Crop research stations measure the same plants week after week and can't walk or drive on the plot. They need a field phenotyping gantry robot: a self-propelled machine that spans a trial strip and brings a camera and a changeable tool to any point above it.

Each station orders its own machine. We expect two a year at a selling price near €95,000, so no part can carry tooling costs. We are a tube and sheet-metal shop with a small machine room. Our coating oven takes pieces up to 3 m long. Two fitters with one forklift do the final assembly.

The robot works on soft soil among straw and dust, with people nearby. It reaches other fields by driving endwise through gates and a shed door. The stations' tools bolt to M6 holes on a 50 mm grid and take 24 V and CAN.

| Need | Target or limit |
|---|---|
| Clear strip between the wheels | at least 7 m |
| Measured width within it | at least 6 m |
| Width across, working | at most 12 m |
| Gate and door, endwise | 3.0 m wide, 3.7 m high |
| Tool mount above ground | from 0.2 m or less to 1.1 m or more |
| Tool mass | 20 kg |
| Speed along the field / across / vertical | 1 / 0.5 / 0.15 m/s |
| Slope | 10% |
| Rut under one side's wheels | 60 mm, without lifting a wheel |
| Height change of the tool over the strip | at most 40 mm |
| Supply | 48 V battery |
| Mass | 520 kg |
| Weather | rain, 0 to 40 °C |
| Emergency stop | whole machine from either end, ISO 13849 category 3 |

**Design reasoning**

**What the strip and the load ask for**

1. Moving parts and tool: carriage 65 kg, lift 25 kg, tool 20 kg, so 110 kg or 1.08 kN. The truss with its rails comes to about 165 kg.
2. The worst post load comes with the carriage at its end of travel, 1,103 mm from the post. Half the truss, 88% of the 110 kg and the post's own 18 kg make 1.9 kN.
3. With 152 kg of cart below, that cart puts 3.4 kN on four wheels, 0.86 kN each.
4. The hard case is one wheel over a hole. Its neighbour then carries 1.7 kN at 512 mm from the beam's middle, a moment of 0.88 kN m. This sizes the running gear.

**Spanning 9.2 m without much sag**

5. The posts stand 9,210 mm apart. A 140 x 4 aluminium box tube would do as a bridge, but the carriage alone would bend it 38 mm. Four 50 x 3 tubes on a 240 mm square have less section than that tube (1,770 against 2,180 mm²) and bend 10 mm, since I = 4 x 443 x 120² = 25.5 x 10⁶ mm⁴. I take the truss, in 6061-T6.
6. The oven sets the section length: three of 2,500 mm, two of 500 mm and two welded corners. Turned spigots join them with one M10 bolt per tube end. At the worst splice a chord carries 8.4 kN, which is 140 MPa of bearing in its 3 mm walls. The bolt holes are 10.2 mm, because their play adds to the sag.
7. Steel rails on an aluminium truss grow less than it does. They are fixed at mid-span and slotted elsewhere. At the last bracket, 3.54 m out, 20 K makes 0.8 mm; the slots give 3 mm each way.

**Carts that cross a field and fit a gate**

8. A rigid portal could go endwise through a 3 m gate only if its wheels steered through 90°. Instead, each cart turns under the truss on a slewing ring, ±95° from square. The ring has no motor: the cart drives itself round, and an encoder reports the angle. This saves two drives.
9. Eight separately steered wheels need eight steering motors. I put the wheels in pairs on four beams, each turning ±38° about its middle, which needs four.
10. Hub motors of 30 N m on 300 mm tyres give 4 x 30 / 0.15 = 800 N a cart. Soft soil (taken as 12%) and a 10% slope ask 0.22 x 3.4 = 0.75 kN.
11. The steering gearmotor gives 68 N m, 170 N m peak. Through 64:18 teeth that is 242 and 604 N m. The peak holds 1.18 kN of drag at one wheel, 1.4 times its static load. Tooth load at the peak is 604 / 0.08 = 7.6 kN, or about 490 MPa at the pinion's roots. S355 would yield, so gear and pinion are 42CrMo4, with the working teeth induction hardened.
12. The kingpin is 45 mm with an 18 mm bore for cables: 880,000 / 8,720 = 101 MPa. Its taper bearings act about 80 mm apart and take 11 kN each, against 80 kN static.
13. The spine is a 100 x 60 x 5 box tube in S355. The kingpin housing needs an 84 mm hole through a 100 mm face, and the gearbox one about as large. A plain hole for the gearbox would open the tube to twist, so a turned steel well is welded through both walls. I estimate 240 MPa at the hole edges, still to be tested.

**Steady when measuring, soft over ruts**

14. A rigid post would lift a wheel at each rut, and a plain spring would rock the camera. Six springs of 16 N/mm, compressed 45 mm, press the post's plate against top nuts with 4.3 kN. It stays still until the moment reaches (4.32 - 1.94) x 0.1775 = 0.42 kN m.
15. Past that the cart tilts up to 4°, which is 1,024 x sin 4° = 71 mm between its wheel tracks.

**Reaching every plant**

16. Eight track rollers run inside the side rails. Four carry the weight, 270 N each on average and up to about 650 N with the tool on the outer plate, against a rated 1.5 kN.
17. A 1.27 N m servo with 10:1 gearing and a 45 mm pinion gives 560 N before losses, 500 N rated. A 10% side slope and 1 m/s² ask 220 N.
18. An energy chain for 7 m of travel would need a long trough that fills with straw. An enclosed conductor rail with its slot downward feeds the carriage.
19. One lift column would hang its load about 0.3 m to one side of the truss. Two columns straddle it and hold the boom between them. Lift and tool weigh 440 N; each 16 x 10 ball screw gives 700 N. The screws hang from their top bearings, so weight keeps them in tension, though a heavy tool on the outer plate can lift the far side.
20. The motors' peak of 2 kN against the lower stop would bend the 4 mm bearing caps, so the drivers must be set to limit the downward thrust to 700 N. The model still lists the full peak.

**Power and stopping**

21. Each cart has its own 48 V, 30 Ah pack, so only the carriage's supply, the stop link and data cross the truss.
22. Both carts' safety relays read two contacts per stop button and share a two-channel link. Each opens two contactors in series, and every brake falls.

**Making two a year**

- Truss, beams and spines: stock tube, sawn, drilled or notched, welded and powder coated.
- Plates and boxes: laser-cut and folded. Shapes stay flat, L- or U-shaped, and end walls are welded in.
- Kingpins, housings, wells and spigots: turned from bar or tube.
- Lift slides and end blocks: milled. Grooves set the guides straight.
- Columns, hangers and boom: sawn 6063-T6 extrusions.
- Bought: hub motors, gearmotors, servos, screws, guides, rails, slewing rings, batteries and switchgear.

**Putting it together, and service**

1. Build kingpin, gear, bearings and housing on the bench and set the nut's preload there.
2. Fit pinions, motors and beams to each spine, grease the teeth, and close the covers.
3. Fit boxes and electrics, then the sprung post. The top nuts draw the springs down on long rods.
4. Bolt the truss together with its rails and lower it on both carts by forklift. Tapered stubs help its legs find their places.
5. Build the carriage on the rails, then columns, lift and boom. Pull the cables and test both stop channels.
6. For service, pinion covers, box lids and carriage doors come off with screws.

**Check against the brief**

- Clear strip: met, 7.97 m. Measured width: met, 6.95 m between end switches. Width across: met, 10.45 m.
- Gate and door: met, 2.47 x 3.27 m with carts in line, wheels straight and boom raised.
- Tool mount: met, 0.13 to 1.31 m between switches.
- Tool mass: met on the inner tool plate, as one screw's 700 N alone exceeds the 440 N of lift and tool; to be tested on the outer one.
- Tool fixing: met, M6 holes on a 50 mm grid in both plates, and a 24 V and CAN socket on the boom.
- Speeds: 0.5 m/s met: it needs 2,120 rpm, and the servo's 400 W at 1.27 N m is 3,000 rpm. 1 m/s is to be tested: the hubs' 390°/s gives 1.02 m/s at 150 mm radius, and loaded tyres roll on a little less; below 147 mm, faster hubs are needed. 0.15 m/s is to be tested too: it needs 900 rpm, and with the lift down 1.45 m of free screw has its critical speed between about 760 and 1,200 rpm, depending on how stiffly the top bearings hold it. Unless a calculation puts it above 900 / 0.8 = 1,125 rpm, the screws must be thicker.
- Slope: to be tested; soil drag is assumed and only 6% is in hand. Drag above 13% calls for stronger hub motors.
- Rut: met in geometry, 71 mm; the ride is to be tested.
- Height change: to be tested. Carriage 10, own weight 9 and an estimated 8 mm of joint play make 27 mm, without the tyres.
- Supply: met, 48 V. Running time is to be measured.
- Mass: missed. The groups add up to about 595 kg. No single piece holds the 75 kg that are too much, so before the drawings are released the buyer must answer: may the machine weigh 595 kg, or shall we redesign the carts, which are half of it, at a higher price? The model doesn't have lighter carts yet.
- Weather: to be tested; the rails' slots cover the temperature range.
- Emergency stop: two channels throughout; to be validated.
- People nearby: open. Nothing in the model senses a person in a cart's way, so bumpers that trip the stop circuit must be added.
- Price: not costed; this must be done before any order. Passive swivels, paired steering, stock tube and bought drives serve it.

Weak spots still open:

- Beams don't rock, so a deep hole under one wheel can lift it. The buyer must say how deep such holes get; the beams may need a rocking joint.
- A lowered boom can meet a wheel when a cart turns in line, so the computers must raise the lift first. The model has no such interlock yet.
- The welds round wells and sleeves need a look each season. Their fatigue life has yet to be worked out; if it is short, the tubes need thicker walls.

And one that bars release: a finger in the turning pinion. Behind the pinion's bridge, a 19 mm slot lets a key reach the gearmotor's screws from below, and a flat pinion cover would leave it open. So the cover has a lip, folded in along its lower edge between the two steering stops, that leaves gaps of only 3 mm. Ahead of the bridge, its two cut corners still leave openings about 11 mm wide beside the mesh, enough for a slim finger. Before release, each corner must get a 3 mm plate, welded in flush with the bridge's top, that clears the beam and ends 4 mm from the gear. The model doesn't have these plates yet.

design.py (build123d, millimetres) builds the pieces and their assembly, and ends with product, the parts list, where each made piece names the folder of its shop programs. Part 1 of 6:

FILE: design.py
"""Wide-span field gantry robot: a truss on two steered carts, with a carriage and a twin-column lift.

X is field travel, Y runs along the truss from the near post, Z is up.
"""

import math
from collections import defaultdict

from build123d import *


# ---------------------------------------------------------------- sizes: pose
HEADING = {"near": -33, "far": -75}  # of each cart's spine from +Y
SQUARE = -90  # the heading for field travel
STEER = {"near front": -7, "near rear": -2, "far front": -12, "far rear": -4}
CARRIAGE_Y = 1425
PASS_LENGTH = 1500
STEER_RANGE = 38  # to each side of straight, where a beam meets its stop

# ---------------------------------------------------------------- sizes: truss
GRID, TRUSS_Z = 240, 1800  # chord centres; height of the truss axis
CHORD_D, CHORD_WALL = 50, 3
BRACE_D, BRACE_WALL = 20, 2
LONG_L, LONG_COUNT, SHORT_L, CORNER_L = 2500, 3, 500, 355
RAIL_START = CORNER_L + SHORT_L
RAIL_RUN = LONG_COUNT * LONG_L
SPAN = 2 * RAIL_START + RAIL_RUN
HALF, CLEAR = GRID / 2, GRID - CHORD_D
RUNG_IN, BAYS, BAY = 85, 8, 286
RUN = {"Rung": 0, "Knee brace": 85, "Corner brace": 190, "Diagonal": 250}  # along the chords, from skin to skin
EAR = 12  # a notched chord ends this far from the axis of the tube that it meets
CROSS_IN = 55
LEG_RING_Z, KNEE_Z, KNEE_Y, END_BRACE_Z = 1520, 1550, 160, 1600
SPIGOT_D, SPIGOT_BORE, SPIGOT_L = 43, 33, 120  # 1 under the tube's bore, as extruded and welded
TAPER, TAPER_L = 2, 15  # on spigots and stubs, so that four of them find their tubes at once
SPLICE_IN, SPLICE_HOLE = 25, 10.2  # closer than ISO 273: even this play lets the truss settle 8 at mid-span
STUB_L, STUB_BOLTS = 90, (20, 65)
STUB_M, STUB_STUD, STUB_HOLE, STUB_DRILL, STUB_FLOOR = 12, 26, 14, 25, 12
CLIP_Z = (1690, 1833)
PLUG_T, PLUG_GRIP = 3, 0.08

BRACKET_W, BRACKET_T, BRACKET_TOP_T, BRACKET_Z, BRACKET_PITCH = 100, 8, 5, 1620, 1040
BRACKET_PLAY = 2  # to each side of the truss; set screws take it up and bring the rails into line
BRACKET_X = HALF + CHORD_D / 2 + BRACKET_PLAY
BRACKET_SCREWS = ((0, TRUSS_Z + HALF), (30, TRUSS_Z - HALF))
TRUSS_TOP = TRUSS_Z + HALF + CHORD_D / 2
TIE_Z, TIE_L = TRUSS_TOP - GRID - CHORD_D - 4, 334
RAIL_H, RAIL_D, RAIL_WALL, RAIL_Z, RAIL_SCREW = 44, 22, 4, 1785, 30  # steel roller rail
SLIP = 3  # room to each side of a screw, for the truss to grow more than its steel rails and rack
RAIL_X = BRACKET_X + BRACKET_T
RAIL_GAP = RAIL_H - 2 * RAIL_WALL
BUFFER_L, BUFFER_T, BUFFER_GRIP, BUFFER_BOLT = 48, 18, 11, 12
JOINER, JOINER_SCREWS = (130, 40), (20, 50)
RACK_W, RACK_H, RACK_PINION_D = 17, 15.5, 45  # module 1.5, 30 teeth, to the pitch line
RACK_L = 530 * 1.5 * math.pi  # whole teeth in each length
RACK_JOINER, RACK_JOINER_Y = (110, 14), 40
RACK_PIN, RACK_PIN_Y = (5, 24), 15  # a spring pin in each rack end holds the pitch across the joint
RACK_TOP = RAIL_Z - RAIL_H / 2
RACK_SCREW_Z, RACK_PINION_Z = RACK_TOP - 7, RACK_TOP - RACK_H - RACK_PINION_D / 2
BUSBAR_W, BUSBAR_H, BUSBAR_Z = 24, 30, 1680  # a closed housing with a slot in its underside
BUSBAR_WALL, BUSBAR_SLOT, BUSBAR_CAP = 3, 8, 15
BUSBAR_POLES = ((6, 8), (-2.5, 3), (-7.5, 3))  # height and width of the strips in each side wall: 48 V, stop pair, CAN
HOLDER_W, HOLDER_T, HOLDER_ARM, HOLDER_BARB, ANCHOR_PEG = 36, 6, (12, 1.6), 0.6, (6, 1.5, 12)
BUSBAR_X = RAIL_X + HOLDER_T
ANTENNA_PLATE = (300, 100, 8)
RECEIVER, RECEIVER_SCREW, WHIP_AT = (100, 80, 180), 30, (-120, 32)

# ---------------------------------------------------------------- sizes: wheels and steering beams
TYRE_D, TYRE_W, RIM_D, RIM_LIP_D, TREADS = 300, 110, 152, 172, 26
BEAD_D = 148  # the tyre is stretched on its rim
AXLE_Z, AXLE_M, AXLE_FLATS, AXLE_COLLAR = TYRE_D / 2, 16, 12, 26
BEAM_L, BEAM_W, BEAM_H, BEAM_Z = 1200, 100, 50, 350
TUBE_WALL, SPINE_WALL, UPRIGHT_WALL, TUBE_R = 3, 5, 2, 6  # the carts' box tubes
SLEEVE_D, SLEEVE_PLAY = {8: 14, 10: 16}, 0.2  # by bolt: welded in where it passes through a box tube
KING_SLEEVE_D = 30  # under a kingpin the sleeves reach out to the beam's corners
RIVET_NUT = {4: (6, 8, 10.5, 4.5), 6: (9, 11, 14.5, 6.5)}  # hole, countersunk head, length, thread
BEAM_TOP = BEAM_Z + BEAM_H
FORK_W, FORK_L, FORK_LIP, FORK_T, FORK_GAP = 176, 200, 30, 4, 160
FORK_BOLTS = (110, 60)
FORK_WINDOW = 80  # in the crown, where the beam covers it
CHEEK_TOP, CHEEK_WAIST, CHEEK_WAIST_Z, CHEEK_DROP = 176, 64, 80, 26
CHEEK_H = BEAM_Z - FORK_T - AXLE_Z
TRACK, WHEELBASE = BEAM_L - FORK_W, 1700
DRIVER_BOX, DRIVER_LID, BOX_WALL, BOX_SCREW, BOX_GLAND_Z = (240, 120, 80), 20, 3, 100, 32
GASKET_T, GASKET_FITTED = 3, 2  # all foam gaskets
BOX_Z, BOX_GASKET, HEAD_HOLE, DRAIN_HOLE = BEAM_Z - GASKET_FITTED, (220, 84), 15, 12
DRIVER, DRIVER_SCREWS, DRIVER_BOSS = (160, 85, 24), ((-72, -34), (72, 34)), 22

MODULE, GEAR_TEETH, PINION_TEETH, BACKLASH = 2.5, 64, 18, 0.15
GEAR_T, GEAR_BORE = 20, 55
GEAR_WEB, GEAR_RECESS, GEAR_HOLE, GEAR_HOLE_PCD = 10, 136, 18, 114
MESH = MODULE * (GEAR_TEETH + PINION_TEETH) / 2
PINION_T, PINION_HUB_D, PINION_HUB_L, PINION_BORE, KEY_W, KEY_TOP = 22, 36, 15, 20, 6, 12.5
KEYWAY_W = KEY_W + 0.04
KING_BEARING, CUP_W, CONTACT_ANGLE = (45, 75, 20), 15.5, 15  # 32009 X; two of them back to back bear a beam with one wheel in the air
KING_SLIP, SEAT_TIGHT, KING_FILLET = 0.02, 0.02, 1  # the cones slide on, the cups are pressed in
KING_SEAL, KING_COLLAR_L, KING_NUT = (GEAR_BORE, KING_BEARING[1], 8), 11, (56, 65, 10)  # the nut's face, diameter and height
KING_FLANGE_D, KING_FLANGE_T, KING_BOLTS, KING_PILOT, KING_BORE = 94, 10, 54, 25, 18
KING_SHOULDER, KING_THREAD_L, KING_PITCH, KING_NECK_L = 36, 13, 1.5, 14
KING_PIN, KING_PIN_AT = (8, 24), (38, 4)  # two spring pins take the steering's torque into the beam; off centre, so that the gear's hardened sector must face the pinion
HOUSING_D, HOUSING_L, HOUSING_BORE, SEAL_ROOM = 84, 104, 67, 10
HOUSING_FLANGE_D, HOUSING_FLATS, HOUSING_FLANGE_T, HOUSING_BOLTS = 124, 96, 15, (68, 80)
HOUSING_Z = BEAM_TOP + KING_SHOULDER - SEAL_ROOM
STEER_GEARBOX, STEER_PILOT, STEER_SCREWS = (80, 115), 60, 49.5  # 80 mm planetary face, 70 bolt circle
STEER_MOTOR_D, STEER_MOTOR_L, STEER_HOLE, STEER_ROOM = 60, 240, 82, 2
WELL_D, WELL_DRAIN, WELL_DRAIN_Z = 86, 20, 16  # each gearbox stands in a well that is welded through the spine
PINION_Z = BEAM_TOP + KING_FLANGE_T - 1
STIRRUP_W, STIRRUP_T, STIRRUP_L, STIRRUP_Z = 88, 8, 42, 380  # two stops under the spine, with the pinion's bridge between them
STIRRUP_Y = (BEAM_W / 2 + STIRRUP_W / 2 * math.sin(math.radians(STEER_RANGE))) / math.cos(math.radians(STEER_RANGE))
BRIDGE_T, BRIDGE_R, SHAFT_BUSH = 15, 18.5, (23, 30, 1.5)  # the bush's outside, flange and flange thickness
BRIDGE_Z = PINION_Z - 2 - BRIDGE_T
GUARD_GAP, GUARD_T, GUARD_SCREW_Z = 4, 2, 422  # stops, bridge and a cover box the mesh in, this close to what turns
GUARD_X = STIRRUP_W / 2 - STIRRUP_T
GUARD_SLOT = 3  # round the cover's lip: too narrow for a finger, and clear of the bridge's welds
GUARD_Y = [math.sqrt((d / 2 + GUARD_GAP) ** 2 - GUARD_X ** 2) for d in (MODULE * (GEAR_TEETH + 2), HOUSING_FLANGE_D)]  # beside the gear, and over it

# ---------------------------------------------------------------- sizes: cart frame and boxes
SPINE_W, SPINE_H, SPINE_Z, SPINE_Y = 100, 60, 455, (-1000, 930)
SPINE_TOP = SPINE_Z + SPINE_H
KING_Y = WHEELBASE / 2
STEER_Y = KING_Y - MESH
CABLE_HOLE, CABLE_Y, LEAD_HOLE, LEAD_Z, POD_HOLE = 35, 676, 12, 556, 20
SPINE_DRAIN, SPINE_DRAINS_X, SPINE_DRAINS_Y = 8, 34, (-975, -660, 0, 660, 908)  # in pairs, so that one is low on any slope; the tube is waxed inside through them
LANE, LANES = 6.5, {  # pitch; each lead through the spine with its diameter, and its place across and along in the membranes that seal both ends
    "supply": (4, -1.5, -1), "bus 3": (4, -0.5, -1), "wheel plus": (4.5, 0.5, -1), "safety": (5, 1.5, -1),
    "switch": (3, -1.5, 0), "radio": (5, -0.5, 0), "charger": (5, 0.5, 0), "truss": (4, 1.5, 0),
    "encoder": (4, -1.5, 1), "link": (4, -0.5, 1), "wheel minus": (4.5, 0.5, 1), "steering": (5, 1.5, 1)}
KING_LEADS, SENSOR_LEAD = [(4.5, -2.3, -1.4), (4.5, 2.3, -1.4), (4, 0, 2.8)], 3  # plus, minus and bus, as they lie in a kingpin
KING_FAN = 1.3  # they spread so much to pass the computer housing's floor
UPRIGHT_W, UPRIGHT_D, UPRIGHT_Z, UPRIGHT_H = 120, 80, 434, 300
UPRIGHT_X = (SPINE_W + UPRIGHT_W) / 2
ZERO_SCREWS, ZERO_Z = 54, 450
STOP_BOX, STOP_Z, STOP_SCREWS = (80, 76, 55), 688, ((-24, -26), (24, 26))
RADIO, RADIO_Z, RADIO_SCREWS = (104, 150, 40), 648, ((0, -68), (0, 68))
SHEET_T, SHEET_R, LID_LIP, LID_SCREW_IN, TAPPING_PILOT = 2, 2, 24, 50, 3.2
CASE_W, CASE_H, CASE_Y = 320, 250, (-800, -345)
CASE_L, CASE_MID = CASE_Y[1] - CASE_Y[0], sum(CASE_Y) / 2
WING_L, WING_Z, WING_CHAMFER = 160, 60, 30
CASE_LID_Y = (-965, -335)
ISOLATOR_Y, ISOLATOR_Z, ISOLATOR_HOLE, ISOLATOR_SCREWS = -572, 595, 37, 50
ISOLATOR_FLANGE = (44, 6)
WALL_SCREWS_Y, WALL_SCREW_Z = [CASE_MID + k * 168 for k in (-1, 0, 1)], 529  # a row of heads along the foot of the isolator's wall
WALL_LEAD = 3  # inside, they hold the clips of the converter's lead
BATTERY, BATTERY_Y, BATTERY_SCREWS = (200, 260, 200), -500, (60, 282)
FUSE_X, CONTACTORS_X, SWITCHGEAR_Y, SWITCHGEAR_SCREWS = -123, (76, 130), -725, 76
RELAY, RELAY_AT, RELAY_SCREWS = (45, 100, 115), (-76, -716), 112  # the safety relay
RESET_M, RESET_Y, RESET_Z, CASE_DRAIN = 22, -420, 700, (125, -400)
CONVERTER, CONVERTER_X, CONVERTER_Z = (130, 160, 70), 72, 665
CONVERTER_SCREWS = (116, 146)
POWER_BLOCK_AT, POWER_BLOCK_H, SMALL_FUSE_AT = (129, -590), 34, (-129, -470)
BLOCK_WAYS, BLOCK_PITCH, BLOCK_SCREWS = 7, 11, 98
CHARGE_Y, CHARGE_Z, CHARGE_HOLE = -490, 680, 20
GLAND_HOLE, GLAND_X, POST_GLAND_X, POST_GLAND_Z = 16.2, (-37, 50, 80, 110), 128, (620, 652)
POD_W, POD_H, POD_Y, POD_Z = 240, 190, (710, 890), 590
POD_L, POD_MID, POD_X = POD_Y[1] - POD_Y[0], sum(POD_Y) / 2, (POD_W - SPINE_W) / 2
POD_SCREWS = [(KING_Y + y, z) for y in (-22, 22) for z in (625, 710)]
BOARD, BOARD_SCREWS, STANDOFF_L, POD_BOARD_X = (80, 100, 1.6), (70, 90), 8, 92
BOARD_PLUGS = {"supply": (-22, 42), "safety": (-6, 42), "computer": (14, 42), "link": (32, 22), "rail": (32, 0), "collector": (-7, 42),
               **{f"bus {k + 1}": (-32, 17 * k - 30) for k in range(4)}, **{f"switch {k + 1}": (32, 12 * k - 30) for k in range(6)}}
COMPUTER, COMPUTER_SCREWS, POD_COMPUTER_Z = (120, 80, 36), 108, 705
DECK_W, DECK_T, DECK_Y, DECK_SCREWS_Y, DECK_SCREWS_X = 300, 2, (260, 800), (285, 545), 60
CHARGER = (120, 236, 50)

# ---------------------------------------------------------------- sizes: sprung post and swivel
DISC_D, DISC_T, DISC_GAP, DISC_BOLTS = 500, 12, 188, (60, 240)
RODS, ROD_R, ROD_M, ROD_L, ROD_TOP, ROD_HOLE = 6, 205, 24, 600, 915, 24.5
# Six springs of 16 N/mm press the upper plate against its nuts with 4.3 kN, twice the most that stands on a post. So the post is steady up to 400 N m;
# beyond that the cart tilts under it, with 5 to 6 kN m a radian, and keeps all four wheels on the ground. Rods are grade 8.8
SPRING_D, SPRING_WIRE, SPRING_COILS, SPRING_PRELOAD = 80, 8, 7, 45
SEAT_D, SEAT_DEPTH, LOWER_DISC_BORE, UPPER_DISC_BORE, POST_WAY = 81, 2, 200, 160, 120
UPPER_DISC_Z = SPINE_TOP + DISC_T + DISC_GAP
UPPER_DISC_TOP = UPPER_DISC_Z + DISC_T
SPRING_BUSH_D, SPRING_BUSH_T, SPRING_SPIGOT = 36, 3, (62, 4)  # its flange and spigot seat a spring under the upper plate
THROAT_D, THROAT_L, THROAT_FLARE = 32, 2, 8  # its bore is waisted, so that it tilts on its rod and passes on no moment
SPRING_L = DISC_GAP + SEAT_DEPTH - SPRING_BUSH_T
RING_D, BUMP_L, REBOUND_L, ROD_NUT_H, ROD_WASHER = 44, 16, 8, 21.5, (25, 44, 4)  # soft stops at both ends
SPRING_DROP, HEAD_TILT = 30, 4
ROD_SLEEVE, ROD_SLEEVE_Z = (25, 29.9), UPPER_DISC_Z - SPRING_BUSH_T - SPRING_SPIGOT[1] - SPRING_DROP - BUMP_L  # smooth, over each rod's thread
RING_BORE = ROD_SLEEVE[1] - 0.4
ROD_SLEEVE_L = UPPER_DISC_TOP + REBOUND_L - ROD_SLEEVE_Z
POST_W, POST_L = 140, 587
POST_WALL, POST_PLATE_T = 4, 12  # aluminium, like the truss
POST_FOOT_W, POST_FOOT_BOLTS, POST_CAP_D, POST_BORE = 240, 195, 236, 60
POST_Z = UPPER_DISC_TOP + POST_PLATE_T
FLANGE_D, FLANGE_T = 300, 20
FLANGE_Z = POST_Z + POST_L + POST_PLATE_T
SLEW_BORE, SLEW_RACE, SLEW_D, SLEW_H, SLEW_STEP = 170, 240, 315, 34, 4
SLEW_INNER_PCD, SLEW_OUTER_PCD, SLEW_BOLTS = 204, 280, 8
SLEW_Z = FLANGE_Z + FLANGE_T
FOOT_W, FOOT_T, FOOT_Z = 296, 10, SLEW_Z + SLEW_H
LEG_Z = FOOT_Z + FOOT_T
OUTER_LEG_L, INNER_LEG_L = TRUSS_TOP - LEG_Z, TRUSS_TOP - GRID - LEG_Z
SWIVEL, DOG_D, DOG_H, DOG_R = 95, 30, 26, 68  # swing to each side of square, and its stops
DOG_GRIP, DOG_BORE = 15, 17
DOG_ANGLE = SWIVEL + 2 * math.degrees(math.asin(DOG_D / 2 / DOG_R))
ENCODER_D, ENCODER_T, ENCODER_PCD, READER_R, READER_SCREWS = 102, 10, 80, 64, 34

# ---------------------------------------------------------------- sizes: carriage
SIDE_L, SIDE_H, SIDE_T, SIDE_X, SIDE_Z = 730, 390, 8, 200, 1415
WINDOW_L, WINDOW_H, WINDOW_Z = 590, 55, 1662
VENT, VENT_Y, VENT_Z = (24, 150, 3), 94, 1512  # louvred strip beside the left column
VENT_WAY, VENT_SCREWS, LOUVRES, LOUVRE_GAP = (14, 110), 134, 11, 4
ROLLER_D, ROLLER_W, ROLLER_CROWN, ROLLER_X = 35, 11, 150, RAIL_X + 9.5  # crowned, so that the rail may twist under it
ROLLER_COLLAR, ROLLER_STUD = (18, 1), (10, 50)
LOAD_ROLLER_Y, KEEP_ROLLER_Y, THROW = 160, 120, 1
BUSH_TURN = math.degrees(math.asin((RAIL_GAP - ROLLER_D) / 2 / THROW))  # as set, with half of the throw in hand
BUSH_WASHER = (10.5, 25, 4)  # DIN 7349
BUSH_AF, BUSH_D, BUSH_SPIGOT = 19, 16, 7
BUSH_L = SIDE_X - ROLLER_X - ROLLER_W - ROLLER_COLLAR[1]
PAD_L, PAD_Y, PAD_PLAY, TONGUE_PLAY, PAD_TONGUE, PAD_SCREWS, PAD_THREAD = 20, 190, 0.6, 1, 13, 18, 15
PAD_T = SIDE_X - RAIL_X - RAIL_D - PAD_PLAY
TRAVEL = (RAIL_START + BUFFER_L + PAD_Y + PAD_L / 2 - CARRIAGE_Y, RAIL_START + RAIL_RUN - BUFFER_L - PAD_Y - PAD_L / 2 - CARRIAGE_Y)
DRIVE_Y, DRIVE_PILOT, DRIVE_SCREWS = 135, 40, 37
OVERRUN, END_SWITCH_Z = 25, RAIL_Z - (RAIL_H - RAIL_WALL) / 2  # a switch runs off the rail's end this far before the buffer is met
END_SWITCH_Y = PAD_Y + PAD_L / 2 + BUFFER_L + OVERRUN
SHELF_T, SHELF_LIP, SHELF_SCREWS_Y, SHELF_SCREW_DOWN = 3, 30, (-300, -68, 68, 300), 20
ROOF_L, ROOF_LIP, ROOF_SCREW_UP = 770, 27, 14
ROOF_Z, FLOOR_Z = 1610, 1446  # top faces
PANEL_T, PANEL_LIP, PANEL_Z, PANEL_SCREWS_Z = 2, 28, 1420, (1470, 1560)
PANEL_H = ROOF_Z - SHELF_T - PANEL_Z
SHELF_L = SIDE_L - 2 * PANEL_LIP - 4
DOOR, DOOR_X, DOOR_Z, DOOR_LAP = (280, 116), -35, 1500, 16
SOCKET, SOCKET_X, SOCKET_Z = (32, 88, 22), 150, 1476
AMP, AMP_SCREWS, AMP_AT = (80, 130, 34), 120, ((-120, -200), (0, -200), (120, -200))
BOX_BOARD_AT, BOX_COMPUTER_AT, BOX_BLOCK_AT = (-110, 10), (70, 40), (100, -70)
BOX_CONVERTERS_AT = ((-70, 220), (70, 220))  # for the logic and for the tools
COLLECTOR_X, COLLECTOR_Y, COLLECTOR_L = BUSBAR_X + BUSBAR_W / 2, -125, 90  # a trolley inside the conductor rail
COLLECTOR_BOX, TOW_PIN, TOW_Z = ((-3, 13), 44, 18), (8, 12), 1651  # its terminal box hangs under the slot, clear of the tie rods, with a pin for the fork
TOW_FORK, TOW_T, TOW_LIP, TOW_SCREWS = (30, 60, 55), 2, 12, 40
TOW_FLOAT = (5, 7)  # the carriage may stray so far sideways and upright, and the trolley feels none of it
TOW_X = COLLECTOR_X + COLLECTOR_BOX[0][1] + TOW_FLOAT[0] + TOW_T - TOW_FORK[0] / 2
ROOF_GLAND_X, ROOF_GLAND_Y = 181, {"switches": -270, "plus": -235, "minus": -205, "collector": -40, "left": -10, "right": 20, "encoders": 50,
                                   "camera": 86, "tool": 116, "drive": 146, "drive encoder": 176}
LEAD_CLIPS, LEAD_CLIP_Z = ((7, "left", -1), (7, "right", -1), (9, "encoders", 1)), 1720  # size, gland below, side of the screw
CLIP_WALL, CLIP_TAB, CLIP_T = 2.3, 8.5, 1.8
ROOF_GLANDS = [(ROOF_GLAND_X, y) for y in ROOF_GLAND_Y.values()] + [(-ROOF_GLAND_X, -ROOF_GLAND_Y["switches"])]

# ---------------------------------------------------------------- sizes: lift (X across a column, Y out from its back, Z up from its foot)
COLUMN_W, COLUMN_D, COLUMN_WALL, COLUMN_L = 160, 54, 6, 1575
COLUMN_X = SIDE_X + SIDE_T
COLUMN_IN = COLUMN_W - 2 * COLUMN_WALL
COLUMN_SCREWS = [(x, z) for x in (-67, 67) for z in (45, 190, 335)]
HEAD_H, HEEL_H, END_SCREWS_Y, COVER_SCREW_X = 40, 20, (17, 42), 24
END_BLOCK_W, END_DOWEL_X, END_DOWEL_Z, HEAD_SCREW_X, BACK_DEPTH = COLUMN_IN - 0.4, 25, 10, 45, 12
SCREW_Y, SCREW_D, SCREW_LEAD = 28, 16, 10
FIXED_BEARING, FLOAT_BEARING, HEAD_BORE = (12, 28, 8), (10, 26, 8), 22  # 7001 pair and 6000
HEEL_SEAT, HEEL_DRAIN, LEAD_IN, PILLAR_THREAD, SLIDE_THREAD = 14, 8, 0.4, 14, 13
COLLAR, CAP_BORE = (12.1, 18, 9), 20  # carries the V-ring that seals the bearing cap
THREAD_L = COLUMN_L - HEEL_H - 2 * FIXED_BEARING[2]
BALL_NUT_D, BALL_NUT_L, BALL_NUT_FLANGE, BALL_NUT_SCREWS = 28, 47, (48, 40, 10), 26.87  # 1610 flanged nut
GUIDE_X, GUIDE_Z, GUIDE_L, GUIDE_PITCH, GUIDE_H, GUIDE_SCREWS, GUIDE_BLOCKS = -44, 45, 1400, 60, 28, 26, 120  # size 15 profile rail, tapped from below
GUIDE_HOLES = range(GUIDE_Z + 10, GUIDE_Z + GUIDE_L, GUIDE_PITCH)
GUIDE_W, GUIDE_BLOCK_W, GUIDE_SEAT, GUIDE_PLAY = 15, 34, 1, 0.2  # rail and blocks lie in milled grooves, against the wall toward the ball screw, with this play to the other
GROOVE_X, GROOVE_L, GROOVE_R, GUIDE_Y = GUIDE_X - GUIDE_PLAY / 2, GUIDE_L + 14, 6.5, COLUMN_WALL - GUIDE_SEAT
SLIDE_W, SLIDE_L, SLIDE_T, SLIDE_Z = 144, 160, 18, 1335
SLIDE_Y = GUIDE_Y + GUIDE_H - GUIDE_SEAT
BOSS_W, BOSS_H, RIB_W, RIB_H, RIB_SCREWS, SCREW_WAY = 50, 25, 10, 14, (134, 120), 18
BRUSH_T, BRISTLES_T, GLIDE = 1.5, 1, (24, 140, 3)  # a brush shuts the slots beside the cover; its nylon back and a glide strip on the table guide the cover
COVER_W, COVER_T, COVER_HEAD = 118, 2, 148
TABLE_T, TABLE_BOLTS = 10, (40, 90)
TABLE_KEY, TABLE_KEY_W = 4, SLIDE_W - 2 * RIB_W - 0.2  # the table is let in between the ribs
TABLE_Y = SLIDE_Y + SLIDE_T + RIB_H - TABLE_KEY
LIFT_UP, LIFT_DOWN = 10, 1190
BUMPER, BUMPER_X = (26, 25, 40), 45
BUMPER_Z = (SLIDE_Z - SLIDE_L / 2 - LIFT_DOWN - BUMPER[1] / 2, SLIDE_Z + SLIDE_L / 2 + LIFT_UP + BUMPER[1] / 2)
SWITCH_Y, SWITCH_Z = 42, (75, 1420)
LIFT_LEAD, LIFT_LEAD_Y, LIFT_CLIP_Z = 7, 36, (470, 600)  # the camera's and the tool's lead run up one column together
CAP_T, MOTOR_PLATE, PILLAR_D, PILLAR_L, PILLARS = 4, (92, 68, 10), 10, 56, (76, 30)
SERVO_W, SERVO_L, SERVO_CAP, SERVO_PILOT, SERVO_SCREWS, SERVO_SHAFT = 60, 170, (64, 44), 50, 49.5, (14, 30)  # 60 mm servo face, 70 bolt circle
MOTOR_Z = COLUMN_L + CAP_T + PILLAR_L + MOTOR_PLATE[2]

CELL, SLOT_W, SLOT_LIP, SLOT_IN, SLOT_DEPTH, CORE_D = 40, 8.2, 4.3, 20, 12.2, 6.8  # 40 mm slot-8 profile
SLOT_WASHER = (8.4, 23, 4)  # DIN 6340
TOP_BAR_L = 2 * (COLUMN_X + COLUMN_D)
STAY_ANGLE, STAY_TOP, STAY_BOLT_Y = 30, 1493, 22
STAY_L = TOP_BAR_L / math.sin(math.radians(STAY_ANGLE))
STAY_MID = STAY_TOP - STAY_L / 2 * math.cos(math.radians(STAY_ANGLE))
STAY_RISE = (COLUMN_X + STAY_BOLT_Y) / math.tan(math.radians(STAY_ANGLE))
HANGER_L, HANGER_Y = 1465, TABLE_Y + TABLE_T + CELL / 2
HANGER_Z = SLIDE_Z + SLIDE_L / 2 - HANGER_L
HANGER_HOLES_Z = 36  # a row of three through its foot, for tools that bolt to the hanger
CHAIN, CHAIN_WAY, CHAIN_R = (27, 15), (20, 10), 38  # an energy chain hangs beside that column's hanger, and takes both leads to the lift
CHAIN_END, CHAIN_FLOOR, CHAIN_SCREWS, CHAIN_SPARE = 30, 4, (8, 22), 70  # its end pieces, and the straight that is left at the ends of the stroke
CHAIN_ANGLE, CHAIN_ARM_H, CHAIN_T, CHAIN_SPACER, CHAIN_ARM_SCREWS = (40, 160), 40, 4, (6.4, 15, 6), (14, 40)
CHAIN_Y = HANGER_Y + CELL / 2 + CHAIN_ANGLE[0] - CHAIN[0] / 2 - 1
CHAIN_FIXED_X = -COLUMN_W / 2 - CHAIN_SPACER[2] + CHAIN[1] / 2
CHAIN_MOVING_X, CHAIN_MOVING_Z = CHAIN_FIXED_X + 2 * CHAIN_R, SLIDE_Z - 50
CHAIN_FIXED_Z = CHAIN_MOVING_Z + (LIFT_UP - LIFT_DOWN) / 2  # at half the stroke
CHAIN_ARM_Z, CHAIN_ANGLE_Z = CHAIN_FIXED_Z - CHAIN_END / 2, CHAIN_MOVING_Z - CHAIN_END - 10
SHOE_L, SHOE_T, SHOE_BOLTS_Y = 90, 10, (30, 55)
BOOM_X, BOOM_Z = (-COLUMN_X - HANGER_Y - CELL / 2, 1850), SIDE_Z + HANGER_Z - SHOE_T - CELL / 2
MAST_X, MAST_L = 1110, 435
BOOM_TIES = (100, 555, 810)
TOOL_PLATE, TOOL_GRID, TOOL_X, MAST_PLATE_X = (200, 150, 10), 50, -100, 990  # M6 holes on a 50 mm grid
TOOL_KEY_X, TOOL_SOCKET, TOOL_SOCKET_SCREWS = 88, (110, 36, 30), 90

PITCH = {3: 0.5, 4: 0.7, 5: 0.8, 6: 1.0, 8: 1.25, 10: 1.5, 12: 1.75}
PASS = {3: 3.4, 4: 4.5, 5: 5.5, 6: 6.6, 8: 9, 10: 11, 12: 13}
SINK = {5: 11.2, 8: 18}  # for the heads of ISO 10642
EDGE_BREAK = 0.3  # on the cut edges of the plates that a hand meets
PX, NX, PY, NY, PZ, NZ = (1, 0, 0), (-1, 0, 0), (0, 1, 0), (0, -1, 0), (0, 0, 1), (0, 0, -1)
UP = (Align.CENTER, Align.CENTER, Align.MIN)


# ---------------------------------------------------------------- patterns and features
def four(across, along, x=0, y=0):
    """The corners of a rectangle about (x, y)."""
    return [(x + i * across / 2, y + j * along / 2) for i in (-1, 1) for j in (-1, 1)]


def polar(radius, angle):
    return radius * math.cos(math.radians(angle)), radius * math.sin(math.radians(angle))


def circle_of(count, diameter, start=0):
    return [polar(diameter / 2, start + k * 360 / count) for k in range(count)]


def at_z(points, z):
    return [(x, y, z) for x, y in points]


def pegs(points, d, length, way=PZ, mode=Mode.ADD):
    """Round bosses that start at the points."""
    with Locations(*[Plane(p, z_dir=way) for p in points]):
        Cylinder(d / 2, length, align=UP, mode=mode)


def holes(points, d, depth, way=NZ):
    pegs(points, d, depth, way, Mode.SUBTRACT)


def tapped(points, m, depth, way=NZ):
    """Blind threads, with the tap drill two pitches deeper."""
    holes(points, m, depth, way)
    holes(points, m - PITCH[m], depth + 2 * PITCH[m], way)


def sleeve_holes(points, m, depth):
    holes(points, SLEEVE_D[m] + SLEEVE_PLAY, depth)


def sunk_holes(points, d, head, depth, way):
    holes(points, d, depth, way)
    with Locations(*[Plane(p, z_dir=way) for p in points]):
        Cone(head / 2, d / 2, (head - d) / 2, align=UP, mode=Mode.SUBTRACT)


def countersunk(points, m, depth, way=NZ):
    sunk_holes(points, PASS[m], SINK[m], depth, way)


def rivet_nut_holes(points, m, way=NZ):
    """Countersunk, through one wall of a box tube."""
    sunk_holes(points, *RIVET_NUT[m][:2], TUBE_WALL, way)


def block(xs, ys, zs, mode=Mode.ADD):
    """A rectangular pad or pocket between limits; a single size is centred."""
    spans = [sorted(s) if isinstance(s, tuple) else (-s / 2, s / 2) for s in (xs, ys, zs)]
    with Locations(tuple((a + b) / 2 for a, b in spans)):
        Box(*(b - a for a, b in spans), mode=mode)


def half_section(points):
    """The sketch that a turned piece is revolved from: (radius, z)."""
    with BuildSketch(Plane.XZ) as section:
        Polygon(*points, align=None)
    return section.sketch


def tube_section(plane, d, wall):
    with BuildSketch(plane) as section:
        Circle(d / 2)
        Circle(d / 2 - wall, mode=Mode.SUBTRACT)
    return section.sketch


def box_section(plane, w, h, wall=TUBE_WALL):
    with BuildSketch(plane) as section:
        RectangleRounded(w, h, TUBE_R)
        RectangleRounded(w - 2 * wall, h - 2 * wall, TUBE_R - wall, mode=Mode.SUBTRACT)
    return section.sketch


def bend_radius(t):
    return t if t < 3 else t + 1


def folded_section(plane, w, h, t):
    """Sheet folded to a U, w by h outside, with its back on the sketch's X axis."""
    with BuildSketch(plane) as section:
        with Locations((0, h)):
            RectangleRounded(w, 2 * h, bend_radius(t) + t)
            RectangleRounded(w - 2 * t, 2 * h - 2 * t, bend_radius(t), mode=Mode.SUBTRACT)
            Rectangle(w, h, align=(Align.CENTER, Align.MIN), mode=Mode.SUBTRACT)
    return section.sketch


def channel_section(plane, w, h, wall):
    with BuildSketch(plane) as section:
        Rectangle(w, h, align=(Align.CENTER, Align.MIN))
        with Locations((0, wall)):
            Rectangle(w - 2 * wall, h, align=(Align.CENTER, Align.MIN), mode=Mode.SUBTRACT)
    return section.sketch


def slotted_section(plane, cells=1):
    """40 mm profile with 8 mm slots, one or two cells wide."""
    middles = [(k - (cells - 1) / 2) * CELL for k in range(cells)]
    lip, floor = CELL / 2 - SLOT_LIP, CELL / 2 - SLOT_DEPTH
    side = [(SLOT_W / 2, CELL / 2), (SLOT_W / 2, lip), (SLOT_IN / 2, lip), (SLOT_IN / 2, lip - 2.5), (floor - 3.2, floor)]
    slot = side + [(-x, y) for x, y in reversed(side)]
    with BuildSketch(plane) as section:
        RectangleRounded(cells * CELL, CELL, 3)
        for x, turn in [(x, turn) for x in middles for turn in (0, 180)] + [(middles[0], 90), (middles[-1], -90)]:
            with Locations(Pos(x, 0) * Rot(0, 0, turn)):
                Polygon(*slot[::-1], align=None, mode=Mode.SUBTRACT)
        with Locations(*[(x, 0) for x in middles]):
            Circle(CORE_D / 2, mode=Mode.SUBTRACT)
        with Locations(*four(cells * CELL - 10.4, CELL - 10.4)):
            RectangleRounded(6, 6, 1, mode=Mode.SUBTRACT)
        if cells == 2:
            hollow = [(CELL / 2 - y, x) for x, y in side[:2:-1]] + [(CELL / 2 - lip + 2.5, lip + 1.8)]
            hollow = [(x, -y) for x, y in reversed(hollow)] + hollow
            Polygon(*hollow, *[(-x, -y) for x, y in hollow], align=None, mode=Mode.SUBTRACT)
    return section.sketch


def spur_section(teeth):
    """Involute teeth of 20 degrees, the first one on +X."""
    pitch, pressure = MODULE * teeth / 2, math.radians(20)
    base, tip, root = pitch * math.cos(pressure), pitch + MODULE, pitch - 1.25 * MODULE
    start = max(base, root)

    def flank(r, side):
        roll = math.acos(min(base / r, 1))
        half = (math.pi * MODULE / 2 - BACKLASH) / (2 * pitch) + math.tan(pressure) - pressure - math.tan(roll) + roll
        return polar(r, side * math.degrees(half))

    with BuildSketch() as tooth:
        with BuildLine():
            for side in (-1, 1):
                ThreePointArc(*[flank(r, side) for r in (start, (start + tip) / 2, tip)])
            ThreePointArc(flank(tip, -1), (tip, 0), flank(tip, 1))
            Polyline(flank(start, 1), flank(root - 1, 1), flank(root - 1, -1), flank(start, -1))
        make_face()
    with BuildSketch() as section:
        Circle(root)
        with PolarLocations(0, teeth):
            add(tooth.sketch)
    return section.sketch


# ---------------------------------------------------------------- made pieces: truss
def brace_angle(kind):
    return math.degrees(math.atan2(CLEAR, RUN[kind]))


def notched_brace(kind):
    """A tube along X, notched at both ends for chords that lie in its XZ plane."""
    cos, sin = polar(1, brace_angle(kind))
    with BuildPart() as brace:
        extrude(tube_section(Plane.YZ, BRACE_D, BRACE_WALL), HALF / sin, both=True)
        with Locations(*[Plane((end * HALF / sin, 0, 0), x_dir=PY, z_dir=(cos, 0, sin)) for end in (-1, 1)]):
            Cylinder(CHORD_D / 2, GRID, mode=Mode.SUBTRACT)
    return brace.part


def make_rung():
    return notched_brace("Rung")


def make_knee_brace():
    return notched_brace("Knee brace")


def make_corner_brace():
    return notched_brace("Corner brace")


def make_diagonal():
    return notched_brace("Diagonal")


def straight_chord(length):
    with BuildPart() as chord:
        extrude(tube_section(Plane.YZ, CHORD_D, CHORD_WALL), length)
        holes([(x, 0, CHORD_D / 2) for x in (SPLICE_IN, length - SPLICE_IN)], SPLICE_HOLE, CHORD_D)
    return chord.part


def make_long_chord():
    return straight_chord(LONG_L)


def make_short_chord():
    return straight_chord(SHORT_L)


def corner_chord(length, hand):
    """From the axis of a leg to the splice; its bolt hole lies on a diagonal of the truss."""
    out = Vector(0, hand, 1).normalized()
    with BuildPart() as chord:
        extrude(tube_section(Plane.YZ.offset(EAR), CHORD_D, CHORD_WALL), length - EAR)
        Cylinder(CHORD_D / 2, 2 * CHORD_D, mode=Mode.SUBTRACT)
        holes([Vector(length - SPLICE_IN, 0, 0) + out * CHORD_D], SPLICE_HOLE, 2 * CHORD_D, -out)
    return chord.part


def make_upper_corner_chord_left():
    return corner_chord(CORNER_L + HALF, 1)


def make_upper_corner_chord_right():
    return corner_chord(CORNER_L + HALF, -1)


def make_lower_corner_chord_left():
    return corner_chord(CORNER_L - HALF, -1)


def make_lower_corner_chord_right():
    return corner_chord(CORNER_L - HALF, 1)


def make_cross_tube():
    with BuildPart() as tube:
        extrude(tube_section(Plane.YZ, CHORD_D, CHORD_WALL), HALF - EAR, both=True)
        with Locations((-HALF, 0), (HALF, 0)):
            Cylinder(CHORD_D / 2, 2 * CHORD_D, mode=Mode.SUBTRACT)
    return tube.part


def corner_leg(length):
    with BuildPart() as leg:
        extrude(tube_section(Plane.XY, CHORD_D, CHORD_WALL), length)
        holes([(CHORD_D / 2, 0, z) for z in STUB_BOLTS], SPLICE_HOLE, CHORD_D, NX)
    return leg.part


def make_outer_leg():
    return corner_leg(OUTER_LEG_L)


def make_inner_leg():
    return corner_leg(INNER_LEG_L)


SPIGOT_OUTSIDE = [(SPIGOT_D / 2 - TAPER, SPIGOT_L / 2), (SPIGOT_D / 2, SPIGOT_L / 2 - TAPER_L), (SPIGOT_D / 2, TAPER_L - SPIGOT_L / 2), (SPIGOT_D / 2 - TAPER, -SPIGOT_L / 2)]


def make_spigot():
    with BuildPart() as spigot:
        revolve(half_section([(SPIGOT_BORE / 2, SPIGOT_L / 2), *SPIGOT_OUTSIDE, (SPIGOT_BORE / 2, -SPIGOT_L / 2)]), Axis.Z)
        holes([(SPIGOT_D / 2, 0, z) for z in (-SPLICE_IN, SPLICE_IN)], SPLICE_HOLE, SPIGOT_D, NX)
    return spigot.part


STUB_BODY = [(SPIGOT_D / 2 - TAPER, STUB_L), (SPIGOT_D / 2, STUB_L - TAPER_L), (SPIGOT_D / 2, 0)]
STUB_INSIDE = [(SPIGOT_BORE / 2, STUB_L), (SPIGOT_BORE / 2, STUB_FLOOR), (STUB_DRILL / 2, STUB_FLOOR)]
STUB_SHANK = [(STUB_M / 2 - 1.3, 0), (STUB_M / 2 - 1.3, -4), (STUB_M / 2, -4), (STUB_M / 2, 1.2 - STUB_STUD), (STUB_M / 2 - 1.2, -STUB_STUD)]


def make_leg_stub():
    bore = [(0, STUB_FLOOR - 0.3 * STUB_DRILL), *reversed(STUB_INSIDE)]
    with BuildPart() as stub:
        revolve(half_section([*bore, *STUB_BODY, *STUB_SHANK, (0, -STUB_STUD)]), Axis.Z)
        holes([(SPIGOT_D / 2, 0, z) for z in STUB_BOLTS], SPLICE_HOLE, SPIGOT_D, NX)
    return stub.part


def make_foot_plate():
    with BuildPart() as plate:
        with BuildSketch():
            RectangleRounded(FOOT_W, FOOT_W, FOOT_W / 2 - HALF)
            Circle(POST_BORE / 2, mode=Mode.SUBTRACT)
        extrude(amount=FOOT_T)
        holes(at_z(four(GRID, GRID), FOOT_T), STUB_HOLE, FOOT_T)
        holes(at_z(circle_of(SLEW_BOLTS, SLEW_OUTER_PCD, 22.5), FOOT_T), PASS[8], FOOT_T)
        holes(at_z(circle_of(3, ENCODER_PCD, 60), FOOT_T), 4, FOOT_T)
        holes([(DOG_R, 0, FOOT_T)], 10, FOOT_T)
    return plate.part


def make_bracket_leg():
    """Y is the height above its lower end."""
    with BuildPart() as leg:
        with BuildSketch():
            Rectangle(BRACKET_W, TRUSS_TOP + BRACKET_TOP_T - BRACKET_Z, align=(Align.CENTER, Align.MIN))
        extrude(amount=BRACKET_T)
        holes([(0, TIE_Z - BRACKET_Z, BRACKET_T)], PASS[8], BRACKET_T)
        holes([(x, RAIL_Z - BRACKET_Z, BRACKET_T) for x in (-RAIL_SCREW, RAIL_SCREW)], 6, BRACKET_T)
        holes([(x, z - BRACKET_Z, BRACKET_T) for x, z in BRACKET_SCREWS], 8, BRACKET_T)
        holes([(0, z - BRACKET_Z, BRACKET_T) for z in (RACK_SCREW_Z, BUSBAR_Z)], 5, BRACKET_T)
    return leg.part


def make_bracket_top():
    with BuildPart() as top:
        with BuildSketch():
            Rectangle(2 * BRACKET_X, BRACKET_W)
        extrude(amount=BRACKET_TOP_T)
    return top.part


def make_rail_joiner():
    """Lies behind two rail ends and keeps their tracks level under a roller."""
    with BuildPart() as joiner:
        with BuildSketch():
            RectangleRounded(*JOINER, 4)
        extrude(amount=BRACKET_T)
        holes([(end * x, 0, BRACKET_T) for end in (-1, 1) for x in JOINER_SCREWS], 6, BRACKET_T)
    return joiner.part


def make_rack_joiner():
    """Screwed behind two rack ends; once a tooth gauge has set the pitch across them, a spring pin is driven through each."""
    with BuildPart() as joiner:
        with BuildSketch():
            RectangleRounded(*RACK_JOINER, 2)
        extrude(amount=BRACKET_T)
        holes([(end * x, 0, BRACKET_T) for end in (-1, 1) for x in (RACK_PIN_Y, RACK_JOINER_Y)], 5, BRACKET_T)
    return joiner.part


def make_antenna_plate():
    w, d, t = ANTENNA_PLATE
    with BuildPart() as plate:
        with BuildSketch():
            RectangleRounded(w, d, 10)
        extrude(amount=t)
        holes([(-HALF, 0, t), (HALF, 0, t)], PASS[10], t)
        holes([(-RECEIVER_SCREW, 0, t), (RECEIVER_SCREW, 0, t)], PASS[6], t)
        holes([(*WHIP_AT, t)], 8, t)
        holes([(0, 0, t)], 16, t)  # for the receiver's plugs
    return plate.part


# ---------------------------------------------------------------- made pieces: steering beam
def fork_bolts():
    return [p for x in (-TRACK / 2, TRACK / 2) for p in four(*FORK_BOLTS, x)]


def king_pins(z):
    return [(side * KING_PIN_AT[0], KING_PIN_AT[1], z) for side in (-1, 1)]


def make_beam():
    with BuildPart() as beam:
        extrude(box_section(Plane((0, 0, BEAM_H / 2), x_dir=PY, z_dir=PX), BEAM_W, BEAM_H), BEAM_L / 2, both=True)
        sleeve_holes(at_z(fork_bolts(), BEAM_H), 8, BEAM_H)
        holes(at_z(four(KING_BOLTS, KING_BOLTS), BEAM_H), KING_SLEEVE_D + SLEEVE_PLAY, BEAM_H)
        holes([(0, 0, BEAM_H)], KING_PILOT, BEAM_H)
        holes(king_pins(BEAM_H), KING_PIN[0], TUBE_WALL)
        rivet_nut_holes([(-BOX_SCREW, 0, 0), (BOX_SCREW, 0, 0)], 6, PZ)
    return beam.part


def box_top_holes(z, depth):
    """Through the driver box and its gasket: for the leads, the heads of the kingpin's screws and the box's own screws."""
    holes([(0, 0, z)], KING_PILOT, depth)
    holes(at_z(four(KING_BOLTS, KING_BOLTS), z), HEAD_HOLE, depth)
    holes([(-BOX_SCREW, 0, z), (BOX_SCREW, 0, z)], PASS[6], depth)


def make_driver_box_gasket():
    """Closed-cell foam; it lies wholly on the flat of the beam."""
    with BuildPart() as gasket:
        with BuildSketch():
            RectangleRounded(*BOX_GASKET, 6)
        extrude(amount=GASKET_T)
        box_top_holes(GASKET_T, GASKET_T)
    return gasket.part


def sleeve(m, length):
    """Takes a bolt's squeeze, so that the tube's walls don't."""
    with BuildPart() as tube:
        extrude(tube_section(Plane.XY, SLEEVE_D[m], (SLEEVE_D[m] - PASS[m]) / 2), length)
    return tube.part


def make_beam_sleeve():
    return sleeve(8, BEAM_H)


def make_kingpin_sleeve():
    """Takes a kingpin screw's pull to the beam's side wall, so that the top and bottom walls hardly bend."""
    with BuildPart() as boss:
        pegs([(0, 0, 0)], KING_SLEEVE_D, BEAM_H)
        holes([(0, 0, BEAM_H)], PASS[8], BEAM_H)
    return boss.part


def make_spine_sleeve():
    return sleeve(8, SPINE_H)


def make_plate_sleeve():
    return sleeve(10, SPINE_H)

def make_fork_crown():
    """Its top lies on z = 0; the lips hang down in front and behind."""
    with BuildPart() as crown:
        extrude(folded_section(Plane((0, 0, 0), x_dir=NY, z_dir=PX), FORK_L, FORK_LIP, FORK_T), FORK_W / 2, both=True)
        fillet(crown.edges().filter_by(Axis.Y).group_by(Axis.Z)[0], 8)
        with BuildSketch():
            RectangleRounded(FORK_WINDOW, FORK_WINDOW, 12)
        extrude(amount=-FORK_T, mode=Mode.SUBTRACT)
        holes(at_z(four(*FORK_BOLTS), 0), PASS[8], FORK_T)
    return crown.part


def make_fork_cheek():
    """About the axle, Y up. The slot takes the flats of the hub motor's axle and so its torque."""
    side = [(CHEEK_WAIST / 2, -CHEEK_DROP), (CHEEK_WAIST / 2, CHEEK_WAIST_Z), (CHEEK_TOP / 2, CHEEK_H - FORK_LIP), (CHEEK_TOP / 2, CHEEK_H)]
    with BuildPart() as cheek:
        with BuildSketch() as outline:
            Polygon(*side, *[(-x, y) for x, y in reversed(side)], align=None)
            fillet(outline.vertices().group_by(Axis.Y)[1], 60)
            fillet(outline.vertices().group_by(Axis.Y)[0], 18)
            with Locations((0, AXLE_M / 2)):
                RectangleRounded(AXLE_FLATS + 0.3, 2 * CHEEK_DROP, 2, align=(Align.CENTER, Align.MAX), mode=Mode.SUBTRACT)
        extrude(amount=FORK_T)
    return cheek.part


KING_COLLAR_Z = KING_SHOULDER + HOUSING_L - 2 * SEAL_ROOM
KING_TOP = KING_COLLAR_Z + KING_COLLAR_L + KING_NUT[2] + 2
KING_R, KING_BOSS_R = (KING_BEARING[0] - KING_SLIP) / 2, GEAR_BORE / 2 - 0.02
KING_JOURNAL = [(KING_R - 1, KING_TOP), (KING_R, KING_TOP - 1), (KING_R, KING_SHOULDER), (KING_BOSS_R - 0.5, KING_SHOULDER), (KING_BOSS_R, KING_SHOULDER - 1.5),
                (KING_BOSS_R, KING_FLANGE_T), (KING_FLANGE_D / 2, KING_FLANGE_T)]
KING_INSIDE = [(KING_BORE / 2, -TUBE_WALL), (KING_BORE / 2, KING_TOP - KING_NECK_L), (8, KING_TOP - KING_NECK_L + 0.6), (8, KING_TOP)]
KING_RELIEF = (KING_BEARING[0] - 2.4, KING_TOP - KING_THREAD_L - 1, 3)  # diameter, lower edge, width
KING_FOOT = [(KING_FLANGE_D / 2, 0), (KING_PILOT / 2 - 0.1, 0), (KING_PILOT / 2 - 0.1, -TUBE_WALL)]


def make_kingpin():
    """Hollow for the cables; at the top it is threaded M45 x 1.5 for its nut, and M16 x 1.5 for their gland."""
    relief_d, relief_z, relief_w = KING_RELIEF
    with BuildPart() as pin:
        revolve(half_section([*KING_JOURNAL, *KING_FOOT, *KING_INSIDE]), Axis.Z)
        fillet(pin.edges().filter_by_position(Axis.Z, KING_SHOULDER, KING_SHOULDER).sort_by(SortBy.RADIUS)[0], KING_FILLET)
        extrude(tube_section(Plane.XY.offset(relief_z), relief_d + 8, 4), relief_w, mode=Mode.SUBTRACT)
        holes(at_z(four(KING_BOLTS, KING_BOLTS), KING_FLANGE_T), PASS[8], KING_FLANGE_T)
        holes(king_pins(KING_FLANGE_T), KING_PIN[0], KING_FLANGE_T)
    return pin.part


KING_COLLAR_BORE = KING_BEARING[0] + 0.05
KING_COLLAR_OUTSIDE = [(KING_BOSS_R - 0.5, 0), (KING_BOSS_R, 1.5), (KING_BOSS_R, KING_COLLAR_L)]


def make_kingpin_collar():
    """The nut preloads the bearings through it, and the upper seal runs on it."""
    with BuildPart() as collar:
        revolve(half_section([(KING_COLLAR_BORE / 2, 0), *KING_COLLAR_OUTSIDE, (KING_COLLAR_BORE / 2, KING_COLLAR_L)]), Axis.Z)
    return collar.part


def make_steering_gear():
    with BuildPart() as gear:
        extrude(spur_section(GEAR_TEETH), GEAR_T, dir=PZ)
        holes([(0, 0, GEAR_T)], GEAR_BORE, GEAR_T)
        holes([(0, 0, GEAR_T)], GEAR_RECESS, GEAR_T - GEAR_WEB)
        holes(at_z(circle_of(8, GEAR_HOLE_PCD, 22.5), GEAR_WEB), GEAR_HOLE, GEAR_WEB)  # they drain the recess
        holes(at_z(four(KING_BOLTS, KING_BOLTS), GEAR_WEB), 8, GEAR_WEB)
        holes(king_pins(GEAR_WEB), KING_PIN[0], GEAR_WEB)
    return gear.part


def make_steering_pinion():
    top = PINION_T + PINION_HUB_L
    with BuildPart() as pinion:
        extrude(spur_section(PINION_TEETH), PINION_T, dir=PZ)
        pegs([(0, 0, PINION_T)], PINION_HUB_D, PINION_HUB_L)
        holes([(0, 0, top)], PINION_BORE, top)
        block((0, KEY_TOP + 0.3), KEYWAY_W, (0, top), Mode.SUBTRACT)  # keyway for a 6 x 6 key, DIN 6885
        holes([(-PINION_HUB_D / 2, 0, PINION_T + PINION_HUB_L / 2)], 6, PINION_HUB_D / 2, PX)
    return pinion.part


def make_steering_stop():
    """Hangs from the spine; X runs from the kingpin, Y is the height above its lower end. The beam's side meets its edge; its nose keeps fingers from the mesh."""
    rear, top = STIRRUP_Y + STIRRUP_L, SPINE_Z - STIRRUP_Z
    over_beam, over_gear = (z + GUARD_GAP - STIRRUP_Z for z in (BEAM_TOP, BEAM_TOP + KING_FLANGE_T + GEAR_T))
    with BuildPart() as stop:
        with BuildSketch():
            Polygon((STIRRUP_Y, 0), (rear, 0), (rear, top), (GUARD_Y[1], top), (GUARD_Y[1], over_gear), (GUARD_Y[0], over_gear), (GUARD_Y[0], over_beam), (STIRRUP_Y, over_beam), align=None)
        extrude(amount=STIRRUP_T)
        tapped([(rear, GUARD_SCREW_Z - STIRRUP_Z, STIRRUP_T / 2)], 4, 10, NX)
    return stop.part


def make_pinion_bridge():
    """Ties the two stops together, bears the end of the gearmotor's shaft and shuts the mesh from below, except at its corners toward the kingpin, which are cut to clear the beam and are still open."""
    with BuildPart() as bridge:
        with BuildSketch() as outline:
            Rectangle(2 * GUARD_X, 2 * BRIDGE_R)
            chamfer(outline.vertices().group_by(Axis.Y)[0], 12)
        extrude(amount=BRIDGE_T)
        holes([(0, 0, BRIDGE_T)], SHAFT_BUSH[0], BRIDGE_T)
    return bridge.part


def guard_screws():
    return [side * (STIRRUP_W - STIRRUP_T) / 2 for side in (-1, 1)]


def make_pinion_cover():
    """Shuts the room between the stops from behind, and with its lip the slot behind the bridge; it comes off for greasing. Y is the height above its lower edge."""
    fold, lip = bend_radius(GUARD_T) + GUARD_T, GUARD_T + STIRRUP_Y + STIRRUP_L - MESH - BRIDGE_R - GUARD_SLOT
    with BuildPart() as cover:
        extrude(folded_section(Plane((0, 2 * fold, GUARD_T), x_dir=NY, z_dir=PX), 4 * fold, lip, GUARD_T), GUARD_X - GUARD_SLOT, both=True)
        block(2 * GUARD_X, (2 * fold, 4 * fold), (-lip, GUARD_T), Mode.SUBTRACT)  # leaves an L
        with BuildSketch():
            with Locations((0, fold)):
                RectangleRounded(STIRRUP_W + 2 * GUARD_T, SPINE_Z - GUARD_T - BRIDGE_Z - fold, 3, align=(Align.CENTER, Align.MIN))
        extrude(amount=GUARD_T)
        holes([(x, GUARD_SCREW_Z - BRIDGE_Z, GUARD_T) for x in guard_screws()], PASS[4], GUARD_T)
    return cover.part


HOUSING_FLANGE_Z = SPINE_Z - HOUSING_Z
HOUSING_BODY = [(HOUSING_D / 2 - 1, HOUSING_L), (HOUSING_D / 2, HOUSING_L - 1), (HOUSING_D / 2, HOUSING_FLANGE_Z), (HOUSING_FLANGE_D / 2, HOUSING_FLANGE_Z)]
HOUSING_NOSE = [(HOUSING_FLANGE_D / 2, HOUSING_FLANGE_Z - HOUSING_FLANGE_T), (HOUSING_D / 2, HOUSING_FLANGE_Z - HOUSING_FLANGE_T), (HOUSING_D / 2, 0)]
CUP_DEPTH = SEAL_ROOM + KING_BEARING[2]
HOUSING_SEAT = [(KING_BEARING[1] / 2 + 0.5, 0), *[((KING_BEARING[1] - SEAT_TIGHT) / 2, z) for z in (0.5, CUP_DEPTH)], (HOUSING_BORE / 2, CUP_DEPTH)]


def make_kingpin_housing():
    with BuildPart() as housing:
        revolve(half_section([*HOUSING_BODY, *HOUSING_NOSE, *HOUSING_SEAT, *[(r, HOUSING_L - z) for r, z in reversed(HOUSING_SEAT)]]), Axis.Z)
        block(HOUSING_FLATS, 2 * HOUSING_FLANGE_D, (0, HOUSING_L), Mode.INTERSECT)
        holes(at_z(four(*HOUSING_BOLTS), HOUSING_FLANGE_Z), 8, HOUSING_FLANGE_T)
    return housing.part


# ---------------------------------------------------------------- made pieces: cart frame
def battery_screws():
    return four(*BATTERY_SCREWS, 0, BATTERY_Y)


def deck_screws():
    return [(x, y) for x in (-DECK_SCREWS_X / 2, DECK_SCREWS_X / 2) for y in DECK_SCREWS_Y]


def make_spine():
    """Its wall is sized for the twist of one wheel in the air, where kingpin housing and gearbox well leave little of its top and bottom."""
    with BuildPart() as spine:
        extrude(box_section(Plane((0, SPINE_Y[0], SPINE_H / 2), x_dir=PX, z_dir=PY), SPINE_W, SPINE_H, SPINE_WALL), SPINE_Y[1] - SPINE_Y[0])
        for end in (-1, 1):
            holes([(0, end * KING_Y, SPINE_H)], HOUSING_D + 0.3, SPINE_H)
            sleeve_holes(at_z(four(*HOUSING_BOLTS, 0, end * KING_Y), SPINE_H), 8, SPINE_H)
            holes([(0, end * STEER_Y, SPINE_H)], WELL_D + SLEEVE_PLAY, SPINE_H)
            holes([(0, end * CABLE_Y, SPINE_H)], CABLE_HOLE, SPINE_WALL)
        sleeve_holes(at_z(four(*DISC_BOLTS), SPINE_H), 10, SPINE_H)
        holes(at_z(battery_screws() + deck_screws(), SPINE_H), 6, SPINE_WALL)
        holes([(side * SPINE_DRAINS_X, y, 0) for side in (-1, 1) for y in SPINE_DRAINS_Y], SPINE_DRAIN, SPINE_WALL, PZ)
    return spine.part


def make_gearbox_well():
    """Ties the spine's top wall to its bottom wall round the gearbox, so that the tube stays closed against twist. Its floor seats the gearbox, and it drains into the spine."""
    with BuildPart() as well:
        pegs([(0, 0, 0)], WELL_D, SPINE_H)
        holes([(0, 0, SPINE_H)], STEER_HOLE, SPINE_H - SPINE_WALL)
        holes([(0, 0, 0)], STEER_PILOT + 0.2, SPINE_WALL, PZ)
        holes(at_z(four(STEER_SCREWS, STEER_SCREWS), 0), PASS[6], SPINE_WALL, PZ)
        for x, y in circle_of(4, WELL_D, 45):
            holes([(x, y, WELL_DRAIN_Z)], WELL_DRAIN, WELL_D / 2, (-x, -y, 0))
    return well.part
